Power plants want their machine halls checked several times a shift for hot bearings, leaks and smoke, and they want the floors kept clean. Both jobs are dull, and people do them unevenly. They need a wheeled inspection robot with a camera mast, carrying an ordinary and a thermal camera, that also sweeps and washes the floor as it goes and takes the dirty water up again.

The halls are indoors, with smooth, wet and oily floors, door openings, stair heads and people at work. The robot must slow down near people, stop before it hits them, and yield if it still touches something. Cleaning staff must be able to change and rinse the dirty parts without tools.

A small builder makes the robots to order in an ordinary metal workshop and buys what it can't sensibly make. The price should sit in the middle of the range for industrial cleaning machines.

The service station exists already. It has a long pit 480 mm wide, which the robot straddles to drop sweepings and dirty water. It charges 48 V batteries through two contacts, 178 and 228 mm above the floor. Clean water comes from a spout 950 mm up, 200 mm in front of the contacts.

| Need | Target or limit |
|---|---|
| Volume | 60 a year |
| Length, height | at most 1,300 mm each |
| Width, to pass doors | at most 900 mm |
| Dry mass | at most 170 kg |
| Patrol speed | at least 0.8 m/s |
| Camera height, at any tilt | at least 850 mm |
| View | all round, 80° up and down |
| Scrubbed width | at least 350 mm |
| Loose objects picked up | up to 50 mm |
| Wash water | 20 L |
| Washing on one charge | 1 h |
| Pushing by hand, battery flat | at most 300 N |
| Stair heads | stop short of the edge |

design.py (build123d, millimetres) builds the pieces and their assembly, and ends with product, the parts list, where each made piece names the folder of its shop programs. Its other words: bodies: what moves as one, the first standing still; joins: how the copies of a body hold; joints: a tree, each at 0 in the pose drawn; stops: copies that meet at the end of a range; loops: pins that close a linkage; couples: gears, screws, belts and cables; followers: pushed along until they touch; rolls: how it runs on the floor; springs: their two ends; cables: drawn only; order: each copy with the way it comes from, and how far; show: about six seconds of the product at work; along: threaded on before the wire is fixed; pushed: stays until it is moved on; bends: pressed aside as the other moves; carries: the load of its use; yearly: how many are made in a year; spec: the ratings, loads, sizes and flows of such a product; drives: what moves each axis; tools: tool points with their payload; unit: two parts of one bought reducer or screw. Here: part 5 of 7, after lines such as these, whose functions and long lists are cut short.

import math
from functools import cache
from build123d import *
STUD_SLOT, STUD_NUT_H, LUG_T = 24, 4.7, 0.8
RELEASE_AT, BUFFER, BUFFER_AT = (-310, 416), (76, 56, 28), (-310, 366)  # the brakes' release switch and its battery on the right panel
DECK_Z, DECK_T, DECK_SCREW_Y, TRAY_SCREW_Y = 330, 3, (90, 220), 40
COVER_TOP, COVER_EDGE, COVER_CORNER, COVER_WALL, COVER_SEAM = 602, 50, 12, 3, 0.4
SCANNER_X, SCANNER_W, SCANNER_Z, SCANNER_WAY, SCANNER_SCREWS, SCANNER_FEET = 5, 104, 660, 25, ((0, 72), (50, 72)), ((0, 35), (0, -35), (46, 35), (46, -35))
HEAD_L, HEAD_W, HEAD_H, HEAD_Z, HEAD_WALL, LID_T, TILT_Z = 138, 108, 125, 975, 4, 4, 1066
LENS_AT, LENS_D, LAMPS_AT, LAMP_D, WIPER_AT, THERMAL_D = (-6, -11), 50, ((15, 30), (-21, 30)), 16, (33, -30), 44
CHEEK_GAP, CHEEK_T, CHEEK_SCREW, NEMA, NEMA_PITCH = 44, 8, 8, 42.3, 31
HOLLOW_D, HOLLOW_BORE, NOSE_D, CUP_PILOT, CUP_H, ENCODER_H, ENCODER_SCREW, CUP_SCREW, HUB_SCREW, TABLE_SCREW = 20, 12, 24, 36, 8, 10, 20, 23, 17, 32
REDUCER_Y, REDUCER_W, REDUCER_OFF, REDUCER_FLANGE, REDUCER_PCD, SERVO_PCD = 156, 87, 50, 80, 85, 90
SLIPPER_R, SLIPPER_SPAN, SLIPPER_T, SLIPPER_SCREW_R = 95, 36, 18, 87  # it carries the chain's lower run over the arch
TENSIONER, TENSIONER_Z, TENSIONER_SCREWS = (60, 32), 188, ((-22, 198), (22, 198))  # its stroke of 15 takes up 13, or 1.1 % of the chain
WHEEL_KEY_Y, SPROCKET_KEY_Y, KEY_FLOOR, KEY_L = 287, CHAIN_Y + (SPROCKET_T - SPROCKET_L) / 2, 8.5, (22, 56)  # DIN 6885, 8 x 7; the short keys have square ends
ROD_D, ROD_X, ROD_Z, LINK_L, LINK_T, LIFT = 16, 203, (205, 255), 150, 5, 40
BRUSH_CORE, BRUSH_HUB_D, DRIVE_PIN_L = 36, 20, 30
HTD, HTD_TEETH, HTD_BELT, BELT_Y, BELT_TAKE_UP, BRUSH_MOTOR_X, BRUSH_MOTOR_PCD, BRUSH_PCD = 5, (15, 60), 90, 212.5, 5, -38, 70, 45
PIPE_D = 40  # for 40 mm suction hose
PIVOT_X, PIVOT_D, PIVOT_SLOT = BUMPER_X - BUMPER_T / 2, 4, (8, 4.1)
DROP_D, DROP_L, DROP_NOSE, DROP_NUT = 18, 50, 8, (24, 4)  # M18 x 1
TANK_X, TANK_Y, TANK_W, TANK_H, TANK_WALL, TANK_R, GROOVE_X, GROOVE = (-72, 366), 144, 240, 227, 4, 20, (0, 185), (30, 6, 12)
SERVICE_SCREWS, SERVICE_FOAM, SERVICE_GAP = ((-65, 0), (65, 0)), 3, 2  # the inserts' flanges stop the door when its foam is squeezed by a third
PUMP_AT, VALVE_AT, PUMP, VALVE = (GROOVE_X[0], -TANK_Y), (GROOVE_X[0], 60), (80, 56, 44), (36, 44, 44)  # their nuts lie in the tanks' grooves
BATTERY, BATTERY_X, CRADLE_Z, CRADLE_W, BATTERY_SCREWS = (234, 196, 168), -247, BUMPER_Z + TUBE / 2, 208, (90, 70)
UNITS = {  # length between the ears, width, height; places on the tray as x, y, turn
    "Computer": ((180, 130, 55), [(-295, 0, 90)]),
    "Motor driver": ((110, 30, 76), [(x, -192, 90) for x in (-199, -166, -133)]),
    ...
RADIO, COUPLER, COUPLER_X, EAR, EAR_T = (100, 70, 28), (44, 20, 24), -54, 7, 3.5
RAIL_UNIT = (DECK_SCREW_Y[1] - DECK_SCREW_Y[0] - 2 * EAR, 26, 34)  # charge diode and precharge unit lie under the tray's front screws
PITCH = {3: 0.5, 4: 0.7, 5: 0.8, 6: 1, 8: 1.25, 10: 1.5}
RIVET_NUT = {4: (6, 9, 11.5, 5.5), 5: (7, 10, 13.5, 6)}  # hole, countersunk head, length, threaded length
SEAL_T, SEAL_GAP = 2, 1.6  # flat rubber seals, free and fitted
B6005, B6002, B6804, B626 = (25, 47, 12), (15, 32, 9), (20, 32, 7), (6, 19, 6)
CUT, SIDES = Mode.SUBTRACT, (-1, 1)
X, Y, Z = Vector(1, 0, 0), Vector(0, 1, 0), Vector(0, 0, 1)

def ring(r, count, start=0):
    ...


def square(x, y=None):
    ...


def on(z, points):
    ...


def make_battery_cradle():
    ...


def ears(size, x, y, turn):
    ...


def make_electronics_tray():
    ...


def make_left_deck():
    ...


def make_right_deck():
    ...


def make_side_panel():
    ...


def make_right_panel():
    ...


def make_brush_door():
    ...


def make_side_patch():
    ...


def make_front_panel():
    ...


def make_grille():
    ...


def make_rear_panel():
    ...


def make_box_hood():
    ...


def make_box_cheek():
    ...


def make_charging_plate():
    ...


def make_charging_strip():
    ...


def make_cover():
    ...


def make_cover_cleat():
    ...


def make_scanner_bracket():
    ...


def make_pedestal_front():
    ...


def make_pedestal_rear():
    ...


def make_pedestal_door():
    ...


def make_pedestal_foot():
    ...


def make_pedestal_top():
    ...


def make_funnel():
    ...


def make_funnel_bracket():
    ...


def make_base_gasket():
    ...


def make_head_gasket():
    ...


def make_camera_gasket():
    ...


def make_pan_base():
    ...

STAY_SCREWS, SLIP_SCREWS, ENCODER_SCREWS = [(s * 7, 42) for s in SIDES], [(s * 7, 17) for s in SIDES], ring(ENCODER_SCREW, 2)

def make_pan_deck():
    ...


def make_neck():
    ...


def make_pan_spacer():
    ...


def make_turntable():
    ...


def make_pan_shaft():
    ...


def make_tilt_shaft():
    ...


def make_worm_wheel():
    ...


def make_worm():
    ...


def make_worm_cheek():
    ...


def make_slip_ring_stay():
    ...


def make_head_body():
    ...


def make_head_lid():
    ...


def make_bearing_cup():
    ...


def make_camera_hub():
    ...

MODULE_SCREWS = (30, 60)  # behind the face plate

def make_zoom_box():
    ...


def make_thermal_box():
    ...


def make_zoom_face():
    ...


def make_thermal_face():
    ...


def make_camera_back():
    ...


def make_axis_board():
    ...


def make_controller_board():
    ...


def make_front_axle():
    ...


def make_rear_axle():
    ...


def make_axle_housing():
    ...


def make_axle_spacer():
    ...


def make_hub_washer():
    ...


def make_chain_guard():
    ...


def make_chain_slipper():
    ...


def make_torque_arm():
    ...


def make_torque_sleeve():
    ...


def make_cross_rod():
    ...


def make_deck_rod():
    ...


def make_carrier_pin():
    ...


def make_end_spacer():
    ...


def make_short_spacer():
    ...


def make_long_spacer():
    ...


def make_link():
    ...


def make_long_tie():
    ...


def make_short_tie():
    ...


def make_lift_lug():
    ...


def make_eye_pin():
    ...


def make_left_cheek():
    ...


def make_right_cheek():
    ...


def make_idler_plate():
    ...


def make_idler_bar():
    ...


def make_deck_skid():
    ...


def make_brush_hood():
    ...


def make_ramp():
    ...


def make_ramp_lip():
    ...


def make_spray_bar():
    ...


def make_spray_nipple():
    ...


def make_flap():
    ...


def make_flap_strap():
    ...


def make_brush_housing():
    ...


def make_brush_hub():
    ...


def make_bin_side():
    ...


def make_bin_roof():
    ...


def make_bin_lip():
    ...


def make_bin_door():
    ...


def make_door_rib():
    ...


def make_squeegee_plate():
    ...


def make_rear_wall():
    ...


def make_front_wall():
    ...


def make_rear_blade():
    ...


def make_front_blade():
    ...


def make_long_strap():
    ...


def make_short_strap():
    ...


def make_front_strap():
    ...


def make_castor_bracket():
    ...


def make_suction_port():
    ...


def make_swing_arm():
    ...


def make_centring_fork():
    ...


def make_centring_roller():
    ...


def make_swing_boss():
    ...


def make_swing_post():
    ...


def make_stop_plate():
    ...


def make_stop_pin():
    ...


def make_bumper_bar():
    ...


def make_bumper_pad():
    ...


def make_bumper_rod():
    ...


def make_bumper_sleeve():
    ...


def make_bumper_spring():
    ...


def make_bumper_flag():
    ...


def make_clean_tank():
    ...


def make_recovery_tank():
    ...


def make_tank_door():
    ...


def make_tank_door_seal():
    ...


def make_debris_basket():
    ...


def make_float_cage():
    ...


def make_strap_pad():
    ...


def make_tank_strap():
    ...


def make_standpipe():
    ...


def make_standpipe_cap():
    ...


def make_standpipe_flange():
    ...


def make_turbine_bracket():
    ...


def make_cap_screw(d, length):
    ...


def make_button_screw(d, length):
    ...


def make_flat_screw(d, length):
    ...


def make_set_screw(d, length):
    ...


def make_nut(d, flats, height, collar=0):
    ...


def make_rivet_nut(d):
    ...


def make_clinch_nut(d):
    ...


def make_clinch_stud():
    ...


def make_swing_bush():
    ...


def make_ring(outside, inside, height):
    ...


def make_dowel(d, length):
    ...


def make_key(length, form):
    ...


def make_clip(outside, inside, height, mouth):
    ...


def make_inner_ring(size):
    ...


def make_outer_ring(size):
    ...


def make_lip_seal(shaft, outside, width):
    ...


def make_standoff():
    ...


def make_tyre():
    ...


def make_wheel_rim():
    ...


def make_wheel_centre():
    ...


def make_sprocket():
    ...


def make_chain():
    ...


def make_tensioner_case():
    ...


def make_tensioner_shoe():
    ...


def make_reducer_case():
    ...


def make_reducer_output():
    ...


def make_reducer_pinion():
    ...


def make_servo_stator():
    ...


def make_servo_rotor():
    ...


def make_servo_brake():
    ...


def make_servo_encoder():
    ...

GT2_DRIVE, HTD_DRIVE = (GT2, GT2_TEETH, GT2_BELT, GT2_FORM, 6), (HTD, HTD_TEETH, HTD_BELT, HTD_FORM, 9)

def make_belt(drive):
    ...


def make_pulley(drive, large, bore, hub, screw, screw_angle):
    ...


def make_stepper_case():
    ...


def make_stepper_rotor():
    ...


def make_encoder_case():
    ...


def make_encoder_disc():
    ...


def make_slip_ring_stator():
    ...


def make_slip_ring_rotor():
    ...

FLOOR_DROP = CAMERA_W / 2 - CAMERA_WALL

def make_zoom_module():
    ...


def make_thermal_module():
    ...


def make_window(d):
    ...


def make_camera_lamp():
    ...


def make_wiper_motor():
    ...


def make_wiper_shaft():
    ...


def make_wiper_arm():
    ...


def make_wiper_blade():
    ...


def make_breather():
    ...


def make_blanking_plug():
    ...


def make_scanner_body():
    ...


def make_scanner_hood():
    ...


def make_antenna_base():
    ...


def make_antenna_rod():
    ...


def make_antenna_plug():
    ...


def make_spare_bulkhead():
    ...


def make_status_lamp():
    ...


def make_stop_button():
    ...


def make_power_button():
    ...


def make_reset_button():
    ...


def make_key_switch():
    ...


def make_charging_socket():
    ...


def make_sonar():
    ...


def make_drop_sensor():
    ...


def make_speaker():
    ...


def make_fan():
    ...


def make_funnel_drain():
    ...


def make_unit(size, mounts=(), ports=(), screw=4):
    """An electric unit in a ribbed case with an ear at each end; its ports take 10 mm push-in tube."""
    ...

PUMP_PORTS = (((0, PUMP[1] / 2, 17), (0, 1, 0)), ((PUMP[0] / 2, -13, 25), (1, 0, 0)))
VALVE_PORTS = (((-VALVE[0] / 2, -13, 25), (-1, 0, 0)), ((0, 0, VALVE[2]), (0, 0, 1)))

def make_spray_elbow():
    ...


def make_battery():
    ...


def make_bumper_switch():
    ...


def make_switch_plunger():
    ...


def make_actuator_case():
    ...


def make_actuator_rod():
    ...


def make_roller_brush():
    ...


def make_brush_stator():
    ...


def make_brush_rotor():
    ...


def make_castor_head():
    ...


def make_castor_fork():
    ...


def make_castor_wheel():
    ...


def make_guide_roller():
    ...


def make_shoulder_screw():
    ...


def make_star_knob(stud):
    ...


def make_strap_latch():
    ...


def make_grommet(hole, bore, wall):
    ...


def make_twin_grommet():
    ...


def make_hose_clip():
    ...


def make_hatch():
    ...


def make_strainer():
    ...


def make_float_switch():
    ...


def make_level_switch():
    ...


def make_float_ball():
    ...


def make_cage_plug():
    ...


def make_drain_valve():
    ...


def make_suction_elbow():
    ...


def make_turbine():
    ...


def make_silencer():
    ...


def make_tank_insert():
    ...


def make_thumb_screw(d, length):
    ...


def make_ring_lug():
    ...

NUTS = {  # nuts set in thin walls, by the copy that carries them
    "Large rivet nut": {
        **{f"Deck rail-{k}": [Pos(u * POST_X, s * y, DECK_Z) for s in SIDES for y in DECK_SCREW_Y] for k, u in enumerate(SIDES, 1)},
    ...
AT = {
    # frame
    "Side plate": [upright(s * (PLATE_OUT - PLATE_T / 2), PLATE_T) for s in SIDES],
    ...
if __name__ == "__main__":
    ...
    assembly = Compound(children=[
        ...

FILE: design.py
        *[place * make_clinch_stud() for place in AT["Clinch stud"]],  # Clinch stud
        *[place * make_rivet_nut(5) for place in AT["Large rivet nut"]],  # Large rivet nut
        *[place * make_rivet_nut(4) for place in AT["Small rivet nut"]],  # Small rivet nut
        *[place * make_clinch_nut(3) for place in AT["Small clinch nut"]],  # Small clinch nut
        *[place * make_clinch_nut(4) for place in AT["Clinch nut"]],  # Clinch nut
        *[place * make_clinch_nut(5) for place in AT["Large clinch nut"]],  # Large clinch nut
        *[place * make_clinch_nut(4) for place in AT["Stainless clinch nut"]],  # Stainless clinch nut
        *[place * make_battery_cradle() for place in AT["Battery cradle"]],  # Battery cradle
        *[place * make_button_screw(5, 16) for place in AT["Cradle screw"]],  # Cradle screw
        *[place * make_electronics_tray() for place in AT["Electronics tray"]],  # Electronics tray
        *[place * make_left_deck() for place in AT["Left deck"]],  # Left deck
        *[place * make_right_deck() for place in AT["Right deck"]],  # Right deck
        *[place * make_button_screw(5, 16) for place in AT["Deck screw"]],  # Deck screw
        *[place * make_button_screw(5, 20) for place in AT["Turbine foot screw"]],  # Turbine foot screw
        *[place * make_axle_housing() for place in AT["Axle housing"]],  # Axle housing
        *[place * make_cap_screw(6, 16) for place in AT["Housing bolt"]],  # Housing bolt
        *[place * make_outer_ring(B6005) for place in AT["Axle bearing outer"]],  # Axle bearing outer
        *[place * make_inner_ring(B6005) for place in AT["Axle bearing inner"]],  # Axle bearing inner
        *[place * make_axle_spacer() for place in AT["Axle spacer"]],  # Axle spacer
        *[place * make_clip(49.5, 40, 1.75, 12) for place in AT["Circlip"]],  # Circlip
        *[place * make_lip_seal(40, 52, 7) for place in AT["Axle seal"]],  # Axle seal
        *[place * make_front_axle() for place in AT["Front axle"]],  # Front axle
        *[place * make_rear_axle() for place in AT["Rear axle"]],  # Rear axle
        *[place * make_key(KEY_L[0], "B") for place in AT["Short key"]],  # Short key
        *[place * make_key(KEY_L[1], "A") for place in AT["Long key"]],  # Long key
        *[place * make_sprocket() for place in AT["Sprocket"]],  # Sprocket
        *[place * make_set_screw(6, 10) for place in AT["Sprocket screw"]],  # Sprocket screw
        *[place * make_chain() for place in AT["Chain"]],  # Chain
        *[place * make_chain_slipper() for place in AT["Chain slipper"]],  # Chain slipper
        *[place * make_cap_screw(5, 20) for place in AT["Slipper screw"]],  # Slipper screw
        *[place * make_tensioner_case() for place in AT["Tensioner case"]],  # Tensioner case
        *[place * make_tensioner_shoe() for place in AT["Tensioner shoe"]],  # Tensioner shoe
        *[place * make_cap_screw(6, 20) for place in AT["Tensioner screw"]],  # Tensioner screw
        *[place * make_chain_guard() for place in AT["Chain guard"]],  # Chain guard
        *[place * make_button_screw(4, 8) for place in AT["Guard screw"]],  # Guard screw
        *[place * make_tyre() for place in AT["Tyre"]],  # Tyre
        *[place * make_wheel_rim() for place in AT["Wheel rim"]],  # Wheel rim
        *[place * make_wheel_centre() for place in AT["Wheel centre"]],  # Wheel centre
        *[place * make_hub_washer() for place in AT["Hub washer"]],  # Hub washer
        *[place * make_button_screw(8, 20) for place in AT["Hub screw"]],  # Hub screw
        *[place * make_reducer_case() for place in AT["Reducer case"]],  # Reducer case
        *[place * make_reducer_output() for place in AT["Reducer output"]],  # Reducer output
        *[place * make_reducer_pinion() for place in AT["Reducer pinion"]],  # Reducer pinion
        *[place * make_torque_arm() for place in AT["Torque arm"]],  # Torque arm
        *[place * make_button_screw(8, 16) for place in AT["Arm screw"]],  # Arm screw
        *[place * make_torque_sleeve() for place in AT["Torque sleeve"]],  # Torque sleeve
        *[place * make_cap_screw(10, 65) for place in AT["Torque bolt"]],  # Torque bolt
        *[place * make_nut(10, 16, 8.4, 2.6) for place in AT["Torque nut"]],  # Torque nut
        *[place * make_servo_stator() for place in AT["Servo stator"]],  # Servo stator
        *[place * make_servo_rotor() for place in AT["Servo rotor"]],  # Servo rotor
        *[place * make_servo_brake() for place in AT["Servo brake"]],  # Servo brake
        *[place * make_servo_encoder() for place in AT["Servo encoder"]],  # Servo encoder
        *[place * make_cap_screw(6, 16) for place in AT["Servo screw"]],  # Servo screw
        *[place * make_cross_rod() for place in AT["Cross rod"]],  # Cross rod
        *[place * make_deck_rod() for place in AT["Deck rod"]],  # Deck rod
        *[place * make_carrier_pin() for place in AT["Carrier pin"]],  # Carrier pin
        *[place * make_ring(20, 5.3, 1.5) for place in AT["Rod washer"]],  # Rod washer
        *[place * make_button_screw(5, 12) for place in AT["Rod screw"]],  # Rod screw
        *[place * make_link() for place in AT["Link"]],  # Link
        *[place * make_long_tie() for place in AT["Long tie"]],  # Long tie
        *[place * make_short_tie() for place in AT["Short tie"]],  # Short tie
        *[place * make_end_spacer() for place in AT["End spacer"]],  # End spacer
        *[place * make_short_spacer() for place in AT["Short spacer"]],  # Short spacer
        *[place * make_long_spacer() for place in AT["Long spacer"]],  # Long spacer
        *[place * make_lift_lug() for place in AT["Lift lug"]],  # Lift lug
        *[place * make_actuator_case() for place in AT["Actuator case"]],  # Actuator case
        *[place * make_actuator_rod() for place in AT["Actuator rod"]],  # Actuator rod
        *[place * make_eye_pin() for place in AT["Eye pin"]],  # Eye pin
        *[place * make_clip(11, 5, 0.7, 4.3) for place in AT["Eye clip"]],  # Eye clip
        *[place * make_left_cheek() for place in AT["Left cheek"]],  # Left cheek
        *[place * make_right_cheek() for place in AT["Right cheek"]],  # Right cheek
        *[place * make_idler_plate() for place in AT["Idler plate"]],  # Idler plate
        *[place * make_idler_bar() for place in AT["Idler bar"]],  # Idler bar
        *[place * make_deck_skid() for place in AT["Deck skid"]],  # Deck skid
        *[place * make_thumb_screw(5, 8) for place in AT["Thumb screw"]],  # Thumb screw
        *[place * make_brush_hood() for place in AT["Brush hood"]],  # Brush hood
        *[place * make_ramp() for place in AT["Ramp"]],  # Ramp
        *[place * make_ramp_lip() for place in AT["Ramp lip"]],  # Ramp lip
        *[place * make_button_screw(4, 20) for place in AT["Ramp screw"]],  # Ramp screw
        *[place * make_spray_bar() for place in AT["Spray bar"]],  # Spray bar
        *[place * make_spray_nipple() for place in AT["Spray nipple"]],  # Spray nipple
        *[place * make_spray_elbow() for place in AT["Spray elbow"]],  # Spray elbow
        *[place * make_flap() for place in AT["Flap"]],  # Flap
        *[place * make_flap_strap() for place in AT["Flap strap"]],  # Flap strap
        *[place * make_button_screw(4, 10) for place in AT["Flap screw"]],  # Flap screw
        *[place * make_roller_brush() for place in AT["Roller brush"]],  # Roller brush
        *[place * make_brush_hub() for place in AT["Brush hub"]],  # Brush hub
        *[place * make_dowel(5, DRIVE_PIN_L) for place in AT["Drive pin"]],  # Drive pin
        *[place * make_brush_housing() for place in AT["Brush housing"]],  # Brush housing
        *[place * make_outer_ring(B6002) for place in AT["Brush bearing outer"]],  # Brush bearing outer
        *[place * make_inner_ring(B6002) for place in AT["Brush bearing inner"]],  # Brush bearing inner
        *[place * make_flat_screw(4, 12) for place in AT["Brush screw"]],  # Brush screw
        *[place * make_brush_stator() for place in AT["Brush stator"]],  # Brush stator
        *[place * make_brush_rotor() for place in AT["Brush rotor"]],  # Brush rotor
        *[place * make_button_screw(4, 10) for place in AT["Brush motor screw"]],  # Brush motor screw
        *[place * make_pulley(HTD_DRIVE, 0, 10, 0, 4, 180) for place in AT["Motor pulley"]],  # Motor pulley
        *[place * make_pulley(HTD_DRIVE, 1, 15, 0, 5, 0) for place in AT["Brush pulley"]],  # Brush pulley
        *[place * make_set_screw(4, 4) for place in AT["Motor pulley screw"]],  # Motor pulley screw
        *[place * make_set_screw(5, 12) for place in AT["Brush pulley screw"]],  # Brush pulley screw
        *[place * make_belt(HTD_DRIVE) for place in AT["Brush belt"]],  # Brush belt
        *[place * make_bin_side() for place in AT["Bin side"]],  # Bin side
        *[place * make_bin_roof() for place in AT["Bin roof"]],  # Bin roof
        *[place * make_bin_lip() for place in AT["Bin lip"]],  # Bin lip
        *[place * make_bin_door() for place in AT["Bin door"]],  # Bin door
        *[place * make_door_rib() for place in AT["Door rib"]],  # Door rib
        *[place * make_ring(18.04, 16.1, LINK_T) for place in AT["Door bush"]],  # Door bush
        *[place * make_swing_post() for place in AT["Swing post"]],  # Swing post
        *[place * make_stop_plate() for place in AT["Stop plate"]],  # Stop plate
        *[place * make_stop_pin() for place in AT["Stop pin"]],  # Stop pin
        *[place * make_swing_bush() for place in AT["Swing bush"]],  # Swing bush
        *[place * make_ring(24, 8.4, 2) for place in AT["Swing washer"]],  # Swing washer
        *[place * make_button_screw(8, 16) for place in AT["Swing screw"]],  # Swing screw
        *[place * make_swing_arm() for place in AT["Swing arm"]],  # Swing arm
        *[place * make_swing_boss() for place in AT["Swing boss"]],  # Swing boss
        *[place * make_centring_fork() for place in AT["Centring fork"]],  # Centring fork
        *[place * make_centring_roller() for place in AT["Centring roller"]],  # Centring roller
        *[place * make_star_knob(12) for place in AT["Star knob"]],  # Star knob
        *[place * make_squeegee_plate() for place in AT["Squeegee plate"]],  # Squeegee plate
        *[place * make_suction_port() for place in AT["Suction port"]],  # Suction port
        *[place * make_rear_wall() for place in AT["Rear wall"]],  # Rear wall
        *[place * make_front_wall() for place in AT["Front wall"]],  # Front wall
        *[place * make_rear_blade() for place in AT["Rear blade"]],  # Rear blade
        *[place * make_front_blade() for place in AT["Front blade"]],  # Front blade
        *[place * make_long_strap() for place in AT["Long strap"]],  # Long strap
        *[place * make_short_strap() for place in AT["Short strap"]],  # Short strap
        *[place * make_front_strap() for place in AT["Front strap"]],  # Front strap
        *[place * make_strap_latch() for place in AT["Strap latch"]],  # Strap latch
        *[place * make_thumb_screw(4, 10) for place in AT["Blade screw"]],  # Blade screw
        *[place * make_thumb_screw(4, 12) for place in AT["Latch screw"]],  # Latch screw
        *[place * make_castor_bracket() for place in AT["Castor bracket"]],  # Castor bracket
        *[place * make_castor_head() for place in AT["Castor head"]],  # Castor head
        *[place * make_castor_fork() for place in AT["Castor fork"]],  # Castor fork
        *[place * make_castor_wheel() for place in AT["Castor wheel"]],  # Castor wheel
        *[place * make_nut(8, 13, 6.8, 2.4) for place in AT["Castor nut"]],  # Castor nut
        *[place * make_guide_roller() for place in AT["Guide roller"]],  # Guide roller
        *[place * make_shoulder_screw() for place in AT["Shoulder screw"]],  # Shoulder screw
        *[place * make_bumper_bar() for place in AT["Bumper bar"]],  # Bumper bar
        *[place * make_bumper_pad() for place in AT["Bumper pad"]],  # Bumper pad
        *[place * make_bumper_rod() for place in AT["Bumper rod"]],  # Bumper rod
        *[place * make_dowel(PIVOT_D, 24) for place in AT["Bumper pin"]],  # Bumper pin
        *[place * make_bumper_sleeve() for place in AT["Bumper sleeve"]],  # Bumper sleeve
        *[place * make_clip(21, 15.2, 1, 3) for place in AT["Sleeve clip"]],  # Sleeve clip
        *[place * make_bumper_spring() for place in AT["Bumper spring"]],  # Bumper spring
        *[place * make_bumper_flag() for place in AT["Bumper flag"]],  # Bumper flag
        *[place * make_nut(4, 7, 3.2, 1.8) for place in AT["Flag nut"]],  # Flag nut
        *[place * make_bumper_switch() for place in AT["Bumper switch"]],  # Bumper switch
        *[place * make_switch_plunger() for place in AT["Switch plunger"]],  # Switch plunger
        *[place * make_button_screw(3, 20) for place in AT["Switch screw"]],  # Switch screw
        *[place * make_nut(3, 5.5, 2.4, 1.6) for place in AT["Switch nut"]],  # Switch nut
        *[place * make_clean_tank() for place in AT["Clean tank"]],  # Clean tank
        *[place * make_recovery_tank() for place in AT["Recovery tank"]],  # Recovery tank
        *[place * make_hatch() for place in AT["Hatch"]],  # Hatch
        *[place * make_tank_strap() for place in AT["Tank strap"]],  # Tank strap
        *[place * make_strap_pad() for place in AT["Strap pad"]],  # Strap pad
        *[place * make_button_screw(4, 16) for place in AT["Strap screw"]],  # Strap screw
        *[place * make_grommet(22, 15, TANK_WALL) for place in AT["Small grommet"]],  # Small grommet
        *[place * make_strainer() for place in AT["Strainer"]],  # Strainer
        *[place * make_float_switch() for place in AT["Float switch"]],  # Float switch
        *[place * make_level_switch() for place in AT["Level switch"]],  # Level switch
        *[place * make_float_cage() for place in AT["Float cage"]],  # Float cage
        *[place * make_float_ball() for place in AT["Float ball"]],  # Float ball
        *[place * make_cage_plug() for place in AT["Cage plug"]],  # Cage plug
        *[place * make_tank_door() for place in AT["Tank door"]],  # Tank door
        *[place * make_tank_door_seal() for place in AT["Tank door seal"]],  # Tank door seal

        *[place * make_tank_insert() for place in AT["Tank insert"]],  # Tank insert
        *[place * make_debris_basket() for place in AT["Debris basket"]],  # Debris basket
        *[place * make_grommet(22, 10.5, TANK_WALL) for place in AT["Hose grommet"]],  # Hose grommet
        *[place * make_grommet(22, 10.5, 6) for place in AT["Funnel grommet"]],  # Funnel grommet
        *[place * make_grommet(25, 22, 14) for place in AT["Mast grommet"]],  # Mast grommet
        *[place * make_silencer() for place in AT["Silencer"]],  # Silencer
        *[place * make_twin_grommet() for place in AT["Cable grommet"]],  # Cable grommet
        *[place * make_grommet(46, PIPE_D - 1, TANK_WALL) for place in AT["Large grommet"]],  # Large grommet
        *[place * make_standpipe() for place in AT["Standpipe"]],  # Standpipe
        *[place * make_standpipe_cap() for place in AT["Standpipe cap"]],  # Standpipe cap
        *[place * make_standpipe_flange() for place in AT["Standpipe flange"]],  # Standpipe flange
        *[place * make_nut(5, 8, 4.7, 1.5) for place in AT["Standpipe nut"]],  # Standpipe nut
        *[place * make_suction_elbow() for place in AT["Suction elbow"]],  # Suction elbow
        *[place * make_ring(46, PIPE_D - 1, 30) for place in AT["Hose cuff"]],  # Hose cuff
        *[place * make_hose_clip() for place in AT["Hose clip"]],  # Hose clip
        *[place * make_ring(42, 30.5, SEAL_T) for place in AT["Drain seal"]],  # Drain seal
        *[place * make_drain_valve() for place in AT["Drain valve"]],  # Drain valve
        *[place * make_nut(30, 36, 5) for place in AT["Drain nut"]],  # Drain nut
        *[place * make_turbine_bracket() for place in AT["Turbine bracket"]],  # Turbine bracket
        *[place * make_turbine() for place in AT["Turbine"]],  # Turbine
        *[place * make_button_screw(5, 10) for place in AT["Turbine screw"]],  # Turbine screw
        *[place * make_unit(PUMP, (), PUMP_PORTS) for place in AT["Pump"]],  # Pump
        *[place * make_unit(VALVE, (), VALVE_PORTS) for place in AT["Water valve"]],  # Water valve
        *[place * make_cap_screw(4, 10) for place in AT["Pump screw"]],  # Pump screw
        *[place * make_battery() for place in AT["Battery"]],  # Battery
        *[place * make_button_screw(6, 12) for place in AT["Battery screw"]],  # Battery screw
        *[place * make_unit(UNITS["Computer"][0], tuple(ears(RADIO, 0, 0, 0))) for place in AT["Computer"]],  # Computer
        *[place * make_unit(UNITS["Motor driver"][0]) for place in AT["Motor driver"]],  # Motor driver
        *[place * make_unit(UNITS["Converter"][0]) for place in AT["Converter"]],  # Converter
        *[place * make_unit(UNITS["Contactor"][0]) for place in AT["Contactor"]],  # Contactor
        *[place * make_unit(UNITS["Safety relay"][0]) for place in AT["Safety relay"]],  # Safety relay
        *[place * make_unit(UNITS["Fuse block"][0]) for place in AT["Fuse block"]],  # Fuse block
        *[place * make_unit(UNITS["Branch fuse"][0]) for place in AT["Branch fuse"]],  # Branch fuse
        *[place * make_unit(RAIL_UNIT, (), (), 5) for place in AT["Charge diode"]],  # Charge diode
        *[place * make_unit(RAIL_UNIT, (), (), 5) for place in AT["Precharge unit"]],  # Precharge unit
        *[place * make_button_screw(5, 20) for place in AT["Rail unit screw"]],  # Rail unit screw
        *[place * make_unit(RADIO) for place in AT["Radio"]],  # Radio
        *[place * make_cap_screw(4, 10) for place in AT["Unit screw"]],  # Unit screw
        *[place * make_controller_board() for place in AT["Controller board"]],  # Controller board
        *[place * make_axis_board() for place in AT["Axis board"]],  # Axis board
        *[place * make_standoff() for place in AT["Standoff"]],  # Standoff
        *[place * make_button_screw(3, 6) for place in AT["Board screw"]],  # Board screw
        *[place * make_drop_sensor() for place in AT["Drop sensor"]],  # Drop sensor
        *[place * make_drop_sensor() for place in AT["Bin sensor"]],  # Bin sensor
        *[place * make_nut(DROP_D, *DROP_NUT) for place in AT["Sensor nut"]],  # Sensor nut
        *[place * make_side_panel() for place in AT["Side panel"]],  # Side panel
        *[place * make_right_panel() for place in AT["Right panel"]],  # Right panel
        *[place * make_fan() for place in AT["Fan"]],  # Fan
        *[place * make_button_screw(4, 35) for place in AT["Fan screw"]],  # Fan screw
        *[place * make_nut(4, 7, 3.2, 1.8) for place in AT["Fan nut"]],  # Fan nut
        *[place * make_brush_door() for place in AT["Brush door"]],  # Brush door
        *[place * make_reset_button() for place in AT["Release switch"]],  # Release switch
        *[place * make_unit(BUFFER) for place in AT["Brake buffer"]],  # Brake buffer
        *[place * make_button_screw(4, 12) for place in AT["Buffer screw"]],  # Buffer screw
        *[place * make_nut(4, 7, 3.2, 1.8) for place in AT["Buffer nut"]],  # Buffer nut
        *[place * make_side_patch() for place in AT["Side patch"]],  # Side patch
        *[place * make_button_screw(4, 12) for place in AT["Side screw"]],  # Side screw
        *[place * make_button_screw(4, 12) for place in AT["Flange screw"]],  # Flange screw
        *[place * make_front_panel() for place in AT["Front panel"]],  # Front panel
        *[place * make_rear_panel() for place in AT["Rear panel"]],  # Rear panel
        *[place * make_button_screw(4, 12) for place in AT["Panel screw"]],  # Panel screw
        *[place * make_grille() for place in AT["Grille"]],  # Grille
        *[place * make_button_screw(3, 6) for place in AT["Grille screw"]],  # Grille screw
        *[place * make_speaker() for place in AT["Speaker"]],  # Speaker
        *[place * make_sonar() for place in AT["Sonar"]],  # Sonar
        *[place * make_power_button() for place in AT["Power button"]],  # Power button
        *[place * make_key_switch() for place in AT["Key switch"]],  # Key switch
        *[place * make_reset_button() for place in AT["Reset button"]],  # Reset button
        *[place * make_charging_socket() for place in AT["Charging socket"]],  # Charging socket
        *[place * make_nut(30, 36, 5) for place in AT["Sonar nut"]],  # Sonar nut
        *[place * make_nut(30, 36, 5) for place in AT["Large nut"]],  # Large nut
        *[place * make_nut(22, 27, 4) for place in AT["Small nut"]],  # Small nut
        *[place * make_box_hood() for place in AT["Box hood"]],  # Box hood
        *[place * make_box_cheek() for place in AT["Box cheek"]],  # Box cheek
        *[place * make_charging_plate() for place in AT["Charging plate"]],  # Charging plate
        *[place * make_charging_strip() for place in AT["Charging strip"]],  # Charging strip
        *[place * make_flat_screw(5, 30) for place in AT["Strip screw"]],  # Strip screw
        *[place * make_nut(5, 8, STUD_NUT_H) for place in AT["Strip nut"]],  # Strip nut
        *[place * make_ring_lug() for place in AT["Ring lug"]],  # Ring lug
        *[place * make_ring(10, 5.3, 1) for place in AT["Lug washer"]],  # Lug washer
        *[place * make_nut(5, 8, 4.7, 1.5) for place in AT["Lug nut"]],  # Lug nut
        *[place * make_flat_screw(4, 16) for place in AT["Plate screw"]],  # Plate screw
        *[place * make_nut(4, 7, 3.2) for place in AT["Plate nut"]],  # Plate nut
        *[place * make_cover() for place in AT["Cover"]],  # Cover
        *[place * make_cover_cleat() for place in AT["Cover cleat"]],  # Cover cleat
        *[place * make_ring(12, 6.4, COVER_WALL) for place in AT["Cover spacer"]],  # Cover spacer
        *[place * make_cap_screw(5, 8) for place in AT["Cleat screw"]],  # Cleat screw
        *[place * make_ring(34, 22.5, SEAL_T) for place in AT["Flat seal"]],  # Flat seal
        *[place * make_status_lamp() for place in AT["Status lamp"]],  # Status lamp
        *[place * make_antenna_base() for place in AT["Antenna base"]],  # Antenna base
        *[place * make_antenna_rod() for place in AT["Antenna rod"]],  # Antenna rod
        *[place * make_nut(16, 19, 4) for place in AT["Antenna nut"]],  # Antenna nut
        *[place * make_antenna_plug() for place in AT["Antenna plug"]],  # Antenna plug
        *[place * make_spare_bulkhead() for place in AT["Spare bulkhead"]],  # Spare bulkhead
        *[place * make_scanner_bracket() for place in AT["Scanner bracket"]],  # Scanner bracket
        *[place * make_button_screw(5, 12) for place in AT["Bracket screw"]],  # Bracket screw
        *[place * make_nut(5, 8, 4.7, 1.5) for place in AT["Bracket nut"]],  # Bracket nut
        *[place * make_scanner_body() for place in AT["Scanner body"]],  # Scanner body
        *[place * make_scanner_hood() for place in AT["Scanner hood"]],  # Scanner hood
        *[place * make_button_screw(5, 10) for place in AT["Scanner screw"]],  # Scanner screw
        *[place * make_pedestal_front() for place in AT["Pedestal front"]],  # Pedestal front
        *[place * make_pedestal_rear() for place in AT["Pedestal rear"]],  # Pedestal rear
        *[place * make_pedestal_foot() for place in AT["Pedestal foot"]],  # Pedestal foot
        *[place * make_pedestal_top() for place in AT["Pedestal top"]],  # Pedestal top
        *[place * make_cap_screw(6, 16) for place in AT["Pedestal screw"]],  # Pedestal screw
        *[place * make_unit(COUPLER) for place in AT["Mast coupler"]],  # Mast coupler
        *[place * make_button_screw(4, 8) for place in AT["Coupler screw"]],  # Coupler screw
        *[place * make_pedestal_door() for place in AT["Pedestal door"]],  # Pedestal door
        *[place * make_button_screw(4, 6) for place in AT["Door screw"]],  # Door screw
        *[place * make_stop_button() for place in AT["Stop button"]],  # Stop button
        *[place * make_funnel_bracket() for place in AT["Funnel bracket"]],  # Funnel bracket
        *[place * make_cap_screw(4, 12) for place in AT["Funnel screw"]],  # Funnel screw
        *[place * make_nut(4, 7, 3.2, 1.8) for place in AT["Funnel nut"]],  # Funnel nut
        *[place * make_funnel() for place in AT["Funnel"]],  # Funnel
        *[place * make_funnel_drain() for place in AT["Funnel drain"]],  # Funnel drain
        *[place * make_pan_base() for place in AT["Pan base"]],  # Pan base
        *[place * make_cap_screw(3, 12) for place in AT["Base screw"]],  # Base screw
        *[place * make_base_gasket() for place in AT["Base gasket"]],  # Base gasket
        *[place * make_pan_deck() for place in AT["Pan deck"]],  # Pan deck
        *[place * make_neck() for place in AT["Neck"]],  # Neck
        *[place * make_cap_screw(4, 12) for place in AT["Neck screw"]],  # Neck screw
        *[place * make_pan_spacer() for place in AT["Pan spacer"]],  # Pan spacer
        *[place * make_outer_ring(B6804) for place in AT["Head bearing outer"]],  # Head bearing outer
        *[place * make_inner_ring(B6804) for place in AT["Head bearing inner"]],  # Head bearing inner
        *[place * make_lip_seal(NOSE_D, 32, 4) for place in AT["Head seal"]],  # Head seal
        *[place * make_pan_shaft() for place in AT["Pan shaft"]],  # Pan shaft
        *[place * make_turntable() for place in AT["Turntable"]],  # Turntable
        *[place * make_flat_screw(4, 20) for place in AT["Table screw"]],  # Table screw
        *[place * make_nut(4, 7, 3.2) for place in AT["Table nut"]],  # Table nut
        *[place * make_set_screw(5, 10) for place in AT["Hub set screw"]],  # Hub set screw
        *[place * make_encoder_case() for place in AT["Encoder case"]],  # Encoder case
        *[place * make_encoder_disc() for place in AT["Encoder disc"]],  # Encoder disc
        *[place * make_button_screw(3, 16) for place in AT["Encoder screw"]],  # Encoder screw
        *[place * make_worm_wheel() for place in AT["Worm wheel"]],  # Worm wheel
        *[place * make_set_screw(5, 6) for place in AT["Wheel set screw"]],  # Wheel set screw
        *[place * make_worm() for place in AT["Worm"]],  # Worm
        *[place * make_outer_ring(B626) for place in AT["Worm bearing outer"]],  # Worm bearing outer
        *[place * make_inner_ring(B626) for place in AT["Worm bearing inner"]],  # Worm bearing inner
        *[place * make_worm_cheek() for place in AT["Worm cheek"]],  # Worm cheek
        *[place * make_flat_screw(3, 12) for place in AT["Cheek screw"]],  # Cheek screw
        *[place * make_stepper_case() for place in AT["Stepper case"]],  # Stepper case
        *[place * make_stepper_rotor() for place in AT["Stepper rotor"]],  # Stepper rotor
        *[place * make_cap_screw(3, 12) for place in AT["Stepper screw"]],  # Stepper screw
        *[place * make_pulley(GT2_DRIVE, 0, 5, 7, 3, 90) for place in AT["Stepper pulley"]],  # Stepper pulley
        *[place * make_pulley(GT2_DRIVE, 1, 6, 7, 3, 90) for place in AT["Worm pulley"]],  # Worm pulley
        *[place * make_set_screw(3, 5) for place in AT["Pulley screw"]],  # Pulley screw
        *[place * make_belt(GT2_DRIVE) for place in AT["Head belt"]],  # Head belt
        *[place * make_slip_ring_stator() for place in AT["Slip ring stator"]],  # Slip ring stator
        *[place * make_slip_ring_rotor() for place in AT["Slip ring rotor"]],  # Slip ring rotor
        *[place * make_slip_ring_stay() for place in AT["Slip ring stay"]],  # Slip ring stay
        *[place * make_cap_screw(3, 6) for place in AT["Stay screw"]],  # Stay screw
        *[place * make_cap_screw(3, 5) for place in AT["Slip ring screw"]],  # Slip ring screw
        *[place * make_head_body() for place in AT["Head body"]],  # Head body
        *[place * make_head_gasket() for place in AT["Head gasket"]],  # Head gasket
        *[place * make_head_lid() for place in AT["Head lid"]],  # Head lid
        *[place * make_breather() for place in AT["Breather"]],  # Breather
        *[place * make_bearing_cup() for place in AT["Bearing cup"]],  # Bearing cup
        *[place * make_flat_screw(3, 10) for place in AT["Cup screw"]],  # Cup screw
        *[place * make_tilt_shaft() for place in AT["Tilt shaft"]],  # Tilt shaft
        *[place * make_camera_hub() for place in AT["Camera hub"]],  # Camera hub
        *[place * make_flat_screw(3, 10) for place in AT["Camera hub screw"]],  # Camera hub screw
        *[place * make_zoom_box() for place in AT["Zoom box"]],  # Zoom box
        *[place * make_thermal_box() for place in AT["Thermal box"]],  # Thermal box
        *[place * make_camera_gasket() for place in AT["Camera gasket"]],  # Camera gasket
        *[place * make_zoom_face() for place in AT["Zoom face"]],  # Zoom face
        *[place * make_thermal_face() for place in AT["Thermal face"]],  # Thermal face
        *[place * make_camera_back() for place in AT["Camera back"]],  # Camera back
        *[place * make_flat_screw(3, 10) for place in AT["Lid screw"]],  # Lid screw
        *[place * make_zoom_module() for place in AT["Zoom module"]],  # Zoom module
        *[place * make_thermal_module() for place in AT["Thermal module"]],  # Thermal module
        *[place * make_flat_screw(3, 10) for place in AT["Module screw"]],  # Module screw
        *[place * make_window(LENS_D) for place in AT["Zoom window"]],  # Zoom window
        *[place * make_window(THERMAL_D) for place in AT["Thermal window"]],  # Thermal window
        *[place * make_camera_lamp() for place in AT["Camera lamp"]],  # Camera lamp
        *[place * make_wiper_motor() for place in AT["Wiper motor"]],  # Wiper motor
        *[place * make_wiper_shaft() for place in AT["Wiper shaft"]],  # Wiper shaft
        *[place * make_wiper_arm() for place in AT["Wiper arm"]],  # Wiper arm
        *[place * make_wiper_blade() for place in AT["Wiper blade"]],  # Wiper blade
        *[place * make_blanking_plug() for place in AT["Blanking plug"]],  # Blanking plug
    ])


# ---------------------------------------------------------------- the product

def c(name, *numbers):
    """Copies of a piece: those with these numbers, or all."""
    return [f"{name}-{k}" for k in numbers or range(1, len(AT[name]) + 1)]


def share(name, k, of):
    """The copies of a piece that belong to the k-th of so many like assemblies."""
    each = len(AT[name]) // of
    return c(name)[k * each:(k + 1) * each]


def every(*names):
    return [copy for name in names for copy in c(name)]


def place_of(copy):
    name, _, number = copy.rpartition("-")
    return Plane(AT[name][int(number) - 1])


def nuts_in(*carriers):
    """The rivet and clinch nuts that these copies carry."""
    return [nut for nut, carrier in CARRIER_OF.items() if carrier in carriers]


def made(material, finish, *names):
    return {name: {"folder": name.lower().replace(" ", "_"), "material": material, "finish": finish} for name in names}


def unit(name, material, finish, grams, *threads):
    return {"bought": name, "material": material, "finish": finish, "grams": grams, **({"threads": [t for group in threads for t in group]} if threads else {})}


def thread(d, depth, points=((0, 0, 0),), way=-Z, male=False, pitch=None):
    return [{"male": male, "d": d, "pitch": pitch or PITCH.get(d, 1.5), "from": Vector(p), "to": Vector(p) + way * depth} for p in points]


STEEL, STAINLESS, SHEET_ALU, BAR_ALU = "mild steel S235", "stainless steel 304", "aluminium 5052-H32", "aluminium 6061-T6"
BLACK, WHITE = "#17171a paint", "#e9e7e2 paint"
FRAME = ("Side plate", "Corner post", "Side rail", "Top rail", "Deck rail", "Bumper rail", "Rear rail", "Inner rail", "Cross beam", "Mast beam", "Mast post", "Front arm", "Rear arm", "Mast plate", "Panel stay", "Eye lug",
         "Rod hanger", "Roller block", "Sensor bracket")
CARRIER_OF = {nut: carrier for name, carriers in NUTS.items() for nut, carrier in zip(c(name), [one for one, places in carriers.items() for _ in places])}
SCREWS = {  # A2-70; each that has no lock nut is set with threadlocker, which also seals those that pass the head's walls
    "ISO10642 M3x10": ["Cup screw", "Camera hub screw", "Lid screw", "Module screw"],
    "ISO10642 M3x12": ["Cheek screw"],
    "ISO10642 M4x12": ["Brush screw"],
    "ISO10642 M4x16": ["Plate screw"],
    "ISO10642 M4x20": ["Table screw"],
    "ISO10642 M5x30": ["Strip screw"],
    "ISO4026 M3x5": ["Pulley screw"],
    "ISO4026 M4x4": ["Motor pulley screw"],
    "ISO4026 M5x10": ["Hub set screw"],
    "ISO4026 M5x12": ["Brush pulley screw"],
    "ISO4026 M5x6": ["Wheel set screw"],
    "ISO4026 M6x10": ["Sprocket screw"],
    "ISO4762 M10x65": ["Torque bolt"],
    "ISO4762 M3x12": ["Base screw", "Stepper screw"],
    "ISO4762 M3x5": ["Slip ring screw"],
    "ISO4762 M3x6": ["Stay screw"],
    "ISO4762 M4x10": ["Pump screw", "Unit screw"],
    "ISO4762 M4x12": ["Funnel screw", "Neck screw"],
    "ISO4762 M5x20": ["Slipper screw"],
    "ISO4762 M5x8": ["Cleat screw"],
    "ISO4762 M6x16": ["Housing bolt", "Servo screw", "Pedestal screw"],
    "ISO4762 M6x20": ["Tensioner screw"],
    "ISO7380 M3x16": ["Encoder screw"],
    "ISO7380 M3x20": ["Switch screw"],
    "ISO7380 M3x6": ["Board screw", "Grille screw"],
    "ISO7380 M4x10": ["Flap screw", "Brush motor screw"],
    "ISO7380 M4x12": ["Side screw", "Flange screw", "Panel screw", "Buffer screw"],
    "ISO7380 M4x16": ["Strap screw"],
    "ISO7380 M4x20": ["Ramp screw"],
    "ISO7380 M4x35": ["Fan screw"],
    "ISO7380 M4x6": ["Door screw"],
    "ISO7380 M4x8": ["Guard screw", "Coupler screw"],
    "ISO7380 M5x10": ["Turbine screw", "Scanner screw"],
    "ISO7380 M5x12": ["Rod screw", "Bracket screw"],
    "ISO7380 M5x16": ["Cradle screw", "Deck screw"],
    "ISO7380 M5x20": ["Turbine foot screw", "Rail unit screw"],
    "ISO7380 M6x12": ["Battery screw"],
    "ISO7380 M8x16": ["Arm screw", "Swing screw"],
    "ISO7380 M8x20": ["Hub screw"],
}
REDUCER = "hypoid gearbox reducer size 050, 40 to 1, 90 % efficient and back-drivable, hollow output 25, 130 N m"
TENSIONER_NAME = "automatic chain tensioner for 08B-1, spring 60 N, stroke 15, with a ratchet against return that bears 2.5 kN"
SERVO = "servo motor 48 V 750 W, 2.4 N m, 3000 rpm, flange 80, with spring brake and a 2500-line safety encoder with two outputs"
WHEEL = "scooter wheel 250 x 50 with cast-in steel hub, bore 25, keyway 8"
ACTUATOR = "electric linear actuator 24 V, 750 N, 10 mm/s, stroke 50, self-locking, with end switches"
BRUSH_MOTOR_NAME = "brushless motor 48 V 300 W, 0.95 N m, 3000 rpm, flange 60"
STEPPER = "hybrid stepper motor 24 V 1.5 A, flange 42, 0.42 N m"
ENCODER = "absolute hollow-shaft encoder 3.3 V, bore 20, 14 bit, four wires with SSI clock and data"
SLIP_RING = "capsule slip ring, 18 ways, 2 A, with two 100 Mbit Ethernet lines, flange with brass inserts"
CASTOR, WIPER_MOTOR = "squeegee castor, wheel 50, stem M8", "camera wiper motor 24 V 2 W, 0.15 N m, with crank and rocker for 100 degrees and park switch, threaded nose"
MICROSWITCH, WIPER_ARM = "sealed microswitch 27.8 x 15.9 x 10.3, 5 A, with leads", "camera wiper arm 64 with rubber blade, for a knurled 3 mm shaft"
SCANNER_NAME, ANTENNA = "planar safety laser scanner 24 V 8 W, 270 degrees, with three fields, each on two outputs", "glass-fibre rod antenna on an N bulkhead"

PIECES = {
    **made(STEEL, BLACK, *FRAME, "Battery cradle", "Side panel", "Right panel", "Brush door", "Front panel", "Rear panel", "Box hood", "Box cheek", "Turbine bracket"),
    **made("structural steel S355", BLACK, "Bumper bar"),
    **made(STEEL, "zinc steel", "Torque arm", "Link", "Long tie", "Short tie", "Bumper flag"),
    **made("free-cutting steel 11SMnPb30", "zinc steel", "Axle spacer", "Hub washer", "Torque sleeve", "Eye pin"),
    **made("steel C45", "zinc steel", "Front axle", "Rear axle"),
    **made("steel C45", "steel", "Worm"),
    **made(STAINLESS, "stainless steel", "Cross rod", "Deck rod", "Carrier pin", "End spacer", "Short spacer", "Long spacer", "Lift lug", "Left cheek", "Right cheek", "Brush hood", "Ramp", "Spray bar", "Spray nipple", "Flap strap",
           "Bin side", "Bin roof", "Bin lip", "Bin door", "Door rib", "Swing post", "Stop plate", "Stop pin", "Swing arm", "Swing boss", "Squeegee plate", "Suction port", "Rear wall", "Front wall", "Long strap", "Short strap", "Front strap", "Castor bracket",
           "Centring fork", "Idler plate", "Idler bar", "Tank strap", "Tank door", "Standpipe", "Standpipe cap", "Standpipe flange", "Slip ring stay"),
    **made("stainless steel 303", "stainless steel", "Brush hub", "Bumper rod", "Pan shaft", "Tilt shaft"),
    **made(SHEET_ALU, "aluminium", "Electronics tray", "Left deck", "Right deck", "Cover cleat", "Chain guard"),
    **made(SHEET_ALU, WHITE, "Scanner bracket", "Pedestal front", "Pedestal rear", "Pedestal foot", "Pedestal top", "Pedestal door", "Funnel", "Pan deck", "Head lid", "Zoom face", "Thermal face", "Camera back"),
    **made(SHEET_ALU, "#38383b paint", "Grille"),
    **made(SHEET_ALU, "#5c585a paint", "Side patch"),
    **made("aluminium 6063-T6", WHITE, "Pan base", "Head body", "Zoom box", "Thermal box"),
    **made(BAR_ALU, WHITE, "Neck", "Turntable"),
    **made(BAR_ALU, "aluminium", "Brush housing", "Pan spacer", "Worm cheek", "Bearing cup", "Camera hub"),
    **made(BAR_ALU, BLACK, "Axle housing"),
    **made("phosphor bronze", "bronze", "Worm wheel", "Bumper sleeve", "Centring roller"),
    **made("copper", "copper", "Charging strip"),
    **made("phenolic laminate", "#1f9a4a plastic", "Charging plate"),
    **made("acetal (POM)", "black plastic", "Chain slipper", "Deck skid"),
    **made("ASA", WHITE, "Cover"),
    **made("PA12", WHITE, "Funnel bracket"),
    **made("PA12", "white plastic", "Float cage", "Debris basket"),
    **made("HDPE", "#d9dcd6 plastic", "Clean tank", "Recovery tank"),
    **made("rubber NR", "#b8344a rubber", "Rear blade", "Front blade"),
    **made("rubber EPDM", "#242426 rubber", "Bumper pad", "Flap", "Ramp lip", "Base gasket", "Head gasket", "Camera gasket"),
    **made("foam", "black rubber", "Strap pad", "Tank door seal"),
    **made("spring steel", "steel", "Bumper spring"),
    **made("FR4", "green plastic", "Controller board", "Axis board"),
    **{name: {"bought": size, "finish": "stainless steel"} for size, names in SCREWS.items() for name in names},
    **{f"{name} bearing {part}": {"bought": f"BEARING {size}"} for name, size in (("Axle", 6005), ("Head", 6804), ("Worm", 626)) for part in ("outer", "inner")},  # all with two rubber seals
    **{f"Brush bearing {part}": unit("sealed ball bearing 6002-2RS, 15 x 32 x 9", "stainless steel", "steel", grams) for part, grams in (("outer", 18), ("inner", 12))},
    **{name: {"bought": size} for name, size in (("Torque nut", "ISO7040 M10"), ("Castor nut", "ISO7040 M8"), ("Bracket nut", "ISO7040 M5"), ("Flag nut", "ISO10511 M4"), ("Funnel nut", "ISO10511 M4"),
                                                 ("Switch nut", "ISO10511 M3"), ("Strip nut", "ISO4032 M5"), ("Plate nut", "ISO4032 M4"), ("Table nut", "ISO4032 M4"), ("Small clinch nut", "CLINCH M3"),
                                                 ("Clinch nut", "CLINCH M4"), ("Large clinch nut", "CLINCH M5"), ("Eye clip", "DIN6799 5"), ("Drive pin", "ISO2338 5x30"),
                                                 ("Bumper pin", "ISO2338 4x24"), ("Standpipe nut", "ISO7040 M5"), ("Fan nut", "ISO10511 M4"), ("Buffer nut", "ISO10511 M4"),
                                                 ("Lug nut", "ISO7040 M5"), ("Lug washer", "ISO7089 M5"))},
    **{name: unit(f"blind rivet nut M{d}, countersunk, steel", "steel", "zinc steel", grams, thread(d, RIVET_NUT[d][3], [(0, 0, -RIVET_NUT[d][2])], Z)) for name, d, grams in (("Small rivet nut", 4, 1.4), ("Large rivet nut", 5, 2))},
    "Stainless clinch nut": unit("hardened self-clinching nut M4 for stainless sheet", "stainless steel", "stainless steel", 0.6, thread(4, 2.9, [(0, 0, 2)])),
    "Clinch stud": unit("flush self-clinching stud M5 x 15", "stainless steel", "stainless steel", 2.4, thread(5, 15 - DECK_T, [(0, 0, -DECK_T)], male=True)),
    "Sleeve clip": {**unit("shaft circlip DIN 471 16 x 1, groove 15.2 x 1.1", "spring steel", "blackened steel", 1), "flexible": True},
    "Cover spacer": unit("spacer 6.4 x 12 x 3", "aluminium", "aluminium", 0.7),
    "Swing bush": unit("flanged plain bush 16 x 18 x 12", "acetal", "black plastic", 1.2),
    "Breather": unit("membrane breather M5", STAINLESS, "stainless steel", 2, thread(5, 5, male=True)),
    "Circlip": {**unit("internal circlip DIN 472, 47 x 1.75", "spring steel", "blackened steel", 7), "flexible": True},
    "Axle seal": unit("radial shaft seal 40 x 52 x 7", "rubber NBR", "black rubber", 12),
    "Head seal": unit("radial shaft seal 24 x 32 x 4", "rubber NBR", "black rubber", 3),
    "Short key": unit("parallel key DIN 6885 B 8 x 7 x 22", "steel C45", "steel", 10),
    "Long key": unit("parallel key DIN 6885 A 8 x 7 x 56", "steel C45", "steel", 24),
    "Rod washer": unit("large washer 5.3 x 20 x 1.5", STAINLESS, "stainless steel", 3.4),
    "Swing washer": unit("large washer 8.4 x 24 x 2", STAINLESS, "stainless steel", 6),
    "Standoff": unit("hexagon standoff M3 x 6, male and female", "brass", "brass", 1.3, thread(3, 5, male=True), thread(3, 5, [(0, 0, 6)])),
    "Sprocket": unit("sprocket 08B-1, 18 teeth, bore 25, keyway 8", "steel C45", "steel", 440, thread(6, 12, [(28, 0, -12)], -X)),
    "Chain": unit("roller chain 08B-1, simplex, 90 pitches, closed by a riveted link", "steel", "grey steel", 800),
    "Tensioner case": unit(TENSIONER_NAME, "aluminium and steel", "aluminium", 90, thread(6, SLIPPER_T, on(SLIPPER_T, TENSIONER_SCREWS))),
    "Tensioner shoe": unit(TENSIONER_NAME, "HDPE and steel", "#2f7a4a plastic", 40),
    "Thumb screw": unit("knurled thumb screw DIN 653 M5 x 8, with a locking patch", STAINLESS, "stainless steel", 11, thread(5, 8, male=True)),
    "Blade screw": unit("knurled thumb screw DIN 653 M4 x 10, with a locking patch", STAINLESS, "stainless steel", 6.5, thread(4, 10, male=True)),
    "Latch screw": unit("knurled thumb screw DIN 653 M4 x 12, with a locking patch", STAINLESS, "stainless steel", 6.7, thread(4, 12, male=True)),
    "Tank insert": unit("closed-end rivet nut M5 with a flat head, for a 4 mm plastic wall", STAINLESS, "stainless steel", 4, thread(5, 10 + SERVICE_GAP, [(0, 0, SERVICE_GAP)])),
    "Ring lug": unit("insulated ring lug M5 for 2.5 mm2", "copper", "tinned copper", 1.2),
    "Tyre": unit(WHEEL, "rubber", "#4a443f rubber", 1000),
    "Wheel rim": {**unit(WHEEL, "aluminium", "aluminium", 380), "inside": "#4c4a47 paint"},
    "Wheel centre": unit(WHEEL, "steel and aluminium", "#4c4a47 paint", 420),
    "Reducer case": unit(REDUCER, "aluminium", "#8d99a6 paint", 2000, thread(6, 10, [(REDUCER_FLANGE, REDUCER_OFF + y, z) for y, z in ring(SERVO_PCD / 2, 4, 45)], -X),
                         *[thread(8, 13, on(s * REDUCER_W / 2, ring(REDUCER_PCD / 2, 4, 45)), Z * -s) for s in SIDES]),
    "Reducer output": unit(REDUCER, "steel", "steel", 1350),
    "Reducer pinion": unit(REDUCER, "steel", "steel", 750),
    "Servo stator": unit(SERVO, "aluminium, steel and copper", "black paint", 2000),
    "Servo rotor": unit(SERVO, "steel", "steel", 850),
    "Servo brake": unit(SERVO, "steel", "grey paint", 700),
    "Servo encoder": unit(SERVO, "plastic", "black plastic", 120),
    "Actuator case": unit(ACTUATOR, "aluminium and steel", "aluminium", 640),
    "Actuator rod": unit(ACTUATOR, "stainless steel", "chrome", 170),
    "Roller brush": unit("roller brush 150 x 400, nylon bristles on a 36 mm core with a drive slot at each end", "PA6", "#2f5fa8 plastic", 1300),
    "Brush stator": unit(BRUSH_MOTOR_NAME, "aluminium, steel and copper", "black paint", 1050, thread(4, 8, on(0, ring(BRUSH_MOTOR_PCD / 2, 4, 45)))),
    "Brush rotor": unit(BRUSH_MOTOR_NAME, "steel", "steel", 400),
    "Motor pulley": unit("timing pulley HTD 5M, 15 teeth, 9 mm belt, bore 10", "aluminium", "aluminium", 10, thread(4, 5, [(-5, 0, 0)], -X)),
    "Brush pulley": unit("timing pulley HTD 5M, 60 teeth, 9 mm belt, bore 15", "aluminium", "aluminium", 210, thread(5, 38, [(7.5, 0, 0)], X)),
    "Brush belt": {**unit("timing belt round-tooth 5 mm, 9 wide, endless, 450 long, 90 teeth", "rubber", "black rubber", 14), "flexible": True},
    "Stepper pulley": unit("flanged belt pulley GT2, 20 teeth, bore 5", "aluminium", "aluminium", 6, thread(3, 5.5, [(0, 2.5, -8)], Y)),
    "Worm pulley": unit("flanged belt pulley GT2, 40 teeth, bore 6", "aluminium", "aluminium", 15, thread(3, 5, [(0, 3, -8)], Y)),
    "Head belt": {**unit("timing belt round-tooth 2 mm, 6 wide, endless, 136 long, 68 teeth", "rubber", "black rubber", 1), "flexible": True},
    "Stepper case": unit(STEPPER, "aluminium and steel", "black paint", 215, thread(3, 4.5, on(0, square(NEMA_PITCH / 2)))),
    "Stepper rotor": unit(STEPPER, "steel", "steel", 65),
    "Encoder case": unit(ENCODER, "plastic", "black plastic", 18),
    "Encoder disc": unit(ENCODER, "aluminium", "aluminium", 5),
    "Slip ring stator": unit(SLIP_RING, "plastic", "black plastic", 14, thread(3, 3, on(3, SLIP_SCREWS))),
    "Slip ring rotor": unit(SLIP_RING, "plastic", "black plastic", 6),
    "Zoom module": unit("network zoom camera block, 32 x, 12 V 5 W", "plastic, glass and steel", "black plastic", 300, thread(3, 8, [(x, 0, -FLOOR_DROP - LENS_AT[1]) for x in MODULE_SCREWS], Z)),
    "Thermal module": unit("network thermal camera core, 640 x 512, 12 V 2 W", "aluminium and germanium", "black paint", 190, thread(3, 8, [(x, 0, -FLOOR_DROP) for x in MODULE_SCREWS], Z)),
    "Zoom window": unit("coated glass window 50 x 4", "glass", "#2b2a26 glass", 20),
    "Thermal window": unit("germanium window 44 x 4", "glass", "#101012 glass", 32),
    "Camera lamp": unit("LED spot 16 mm, 12 V 1 W", "aluminium and glass", "#4a4a44 glass", 8),
    "Wiper motor": unit(WIPER_MOTOR, "steel", "nickel", 30, thread(8, LID_T, way=Z, male=True)),
    "Wiper shaft": unit(WIPER_MOTOR, "steel", "steel", 2),
    "Wiper arm": unit(WIPER_ARM, "plastic", "#2a2226 plastic", 2.5),
    "Wiper blade": unit(WIPER_ARM, "rubber", "black rubber", 0.5),
    "Blanking plug": unit("blanking plug for a 10 mm hole", "rubber EPDM", "black rubber", 1),
    "Scanner body": unit(SCANNER_NAME, "aluminium", "#dcdcd0 paint", 900, *[thread(5, 8, [(x, s * SCANNER_W / 2, z) for x, z in SCANNER_SCREWS], Y * -s) for s in SIDES]),
    "Scanner hood": unit(SCANNER_NAME, "plastic", "black plastic", 200),
    "Antenna base": unit(ANTENNA, "brass", "nickel", 80, thread(16, 14, male=True, pitch=1)),
    "Antenna rod": unit(ANTENNA, "glass-fibre tube", "#dedbd6 plastic", 70),
    "Antenna nut": unit("panel nut M16 x 1", "brass", "nickel", 4, thread(16, 4, way=Z, pitch=1)),
    "Antenna plug": unit("right-angle N plug for 3 mm coaxial cable", "brass", "nickel", 30, thread(16, 6, way=Z, pitch=1)),
    "Spare bulkhead": unit("N bulkhead with a screwed-on cap", "brass", "nickel", 80, thread(16, 14, male=True, pitch=1)),
    "Small nut": unit("panel nut M22 x 1.5", "brass", "nickel", 8, thread(22, 4, way=Z)),
    "Large nut": unit("panel nut M30 x 1.5", "brass", "nickel", 17, thread(30, 5, way=Z)),
    "Sonar nut": unit("panel nut M30 x 1.5", "PA6", "#3a3a3c plastic", 3, thread(30, 5, way=Z)),
    "Drain nut": unit("panel nut M30 x 1.5", "PA6", "black plastic", 3, thread(30, 5, way=Z)),
    "Status lamp": unit("LED dome signal lamp 56 mm with sounder, green, 24 V 2 W, M22", "PC", "#5cff8a plastic", 50, thread(22, 20, male=True)),
    "Stop button": unit("emergency stop button 22 mm, 32 mm head, twist release, 2 NC", "plastic", "#c0283c plastic", 45, thread(22, 42, male=True)),
    "Power button": unit("latching metal push switch 30 mm, 48 V 5 A", STAINLESS, "stainless steel", 60, thread(30, 30, male=True)),
    "Reset button": unit("metal push button 22 mm, 24 V 3 A", STAINLESS, "stainless steel", 30, thread(22, 30, male=True)),
    "Release switch": unit("latching metal push switch 22 mm, two poles, 24 V 3 A", STAINLESS, "stainless steel", 30, thread(22, 30, male=True)),
    "Key switch": unit("key switch 22 mm, 48 V 5 A", "zinc", "chrome", 45, thread(22, 30, male=True)),
    "Charging socket": unit("charging socket 60 V 15 A with cap, M30", "zinc", "#8d9096 plastic", 50, thread(30, 26, male=True)),
    "Sonar": unit("safety ultrasonic range sensor M30, 24 V, 2.5 m, with a 0 to 10 V and two self-tested switching outputs", "PBT", "#c9b23a plastic", 70, thread(30, 52, [(0, 0, 18)], male=True)),
    "Drop sensor": unit("optical safety distance sensor M18, 24 V 1 W, 30 to 400 mm, IP67, with two self-tested switching outputs", "brass and PBT", "nickel", 45,
                        thread(DROP_D, DROP_L, [(0, 0, DROP_NOSE)], male=True, pitch=1)),
    "Bin sensor": unit("ultrasonic level sensor M18, 24 V 1 W, 20 to 150 mm, IP67, with a switching output", "stainless steel and PBT", "stainless steel", 35,
                       thread(DROP_D, DROP_L, [(0, 0, DROP_NOSE)], male=True, pitch=1)),
    "Sensor nut": unit("panel nut M18 x 1", "brass", "nickel", 8, thread(DROP_D, DROP_NUT[1], way=Z, pitch=1)),
    "Speaker": unit("speaker 66 mm, 8 ohm 5 W", "steel and paper", "black paint", 110),
    "Funnel drain": unit("tank outlet M22 with push-in side port for 12 mm tube", "PP", "grey plastic", 14, thread(22, 20, male=True)),
    "Battery": unit("lithium-ion battery 48 V 30 Ah, 100 A peak, with protection board, 125 A fuse and thermistor", "steel case", "#2a4f8f paint", 13000, thread(6, 12, on(0, square(*BATTERY_SCREWS)), Z)),
    "Computer": unit("fanless computer 24 V 35 W with Ethernet switch and CAN", "aluminium", "dark grey paint", 1500, thread(4, 7, on(UNITS["Computer"][0][2], ears(RADIO, 0, 0, 0)))),
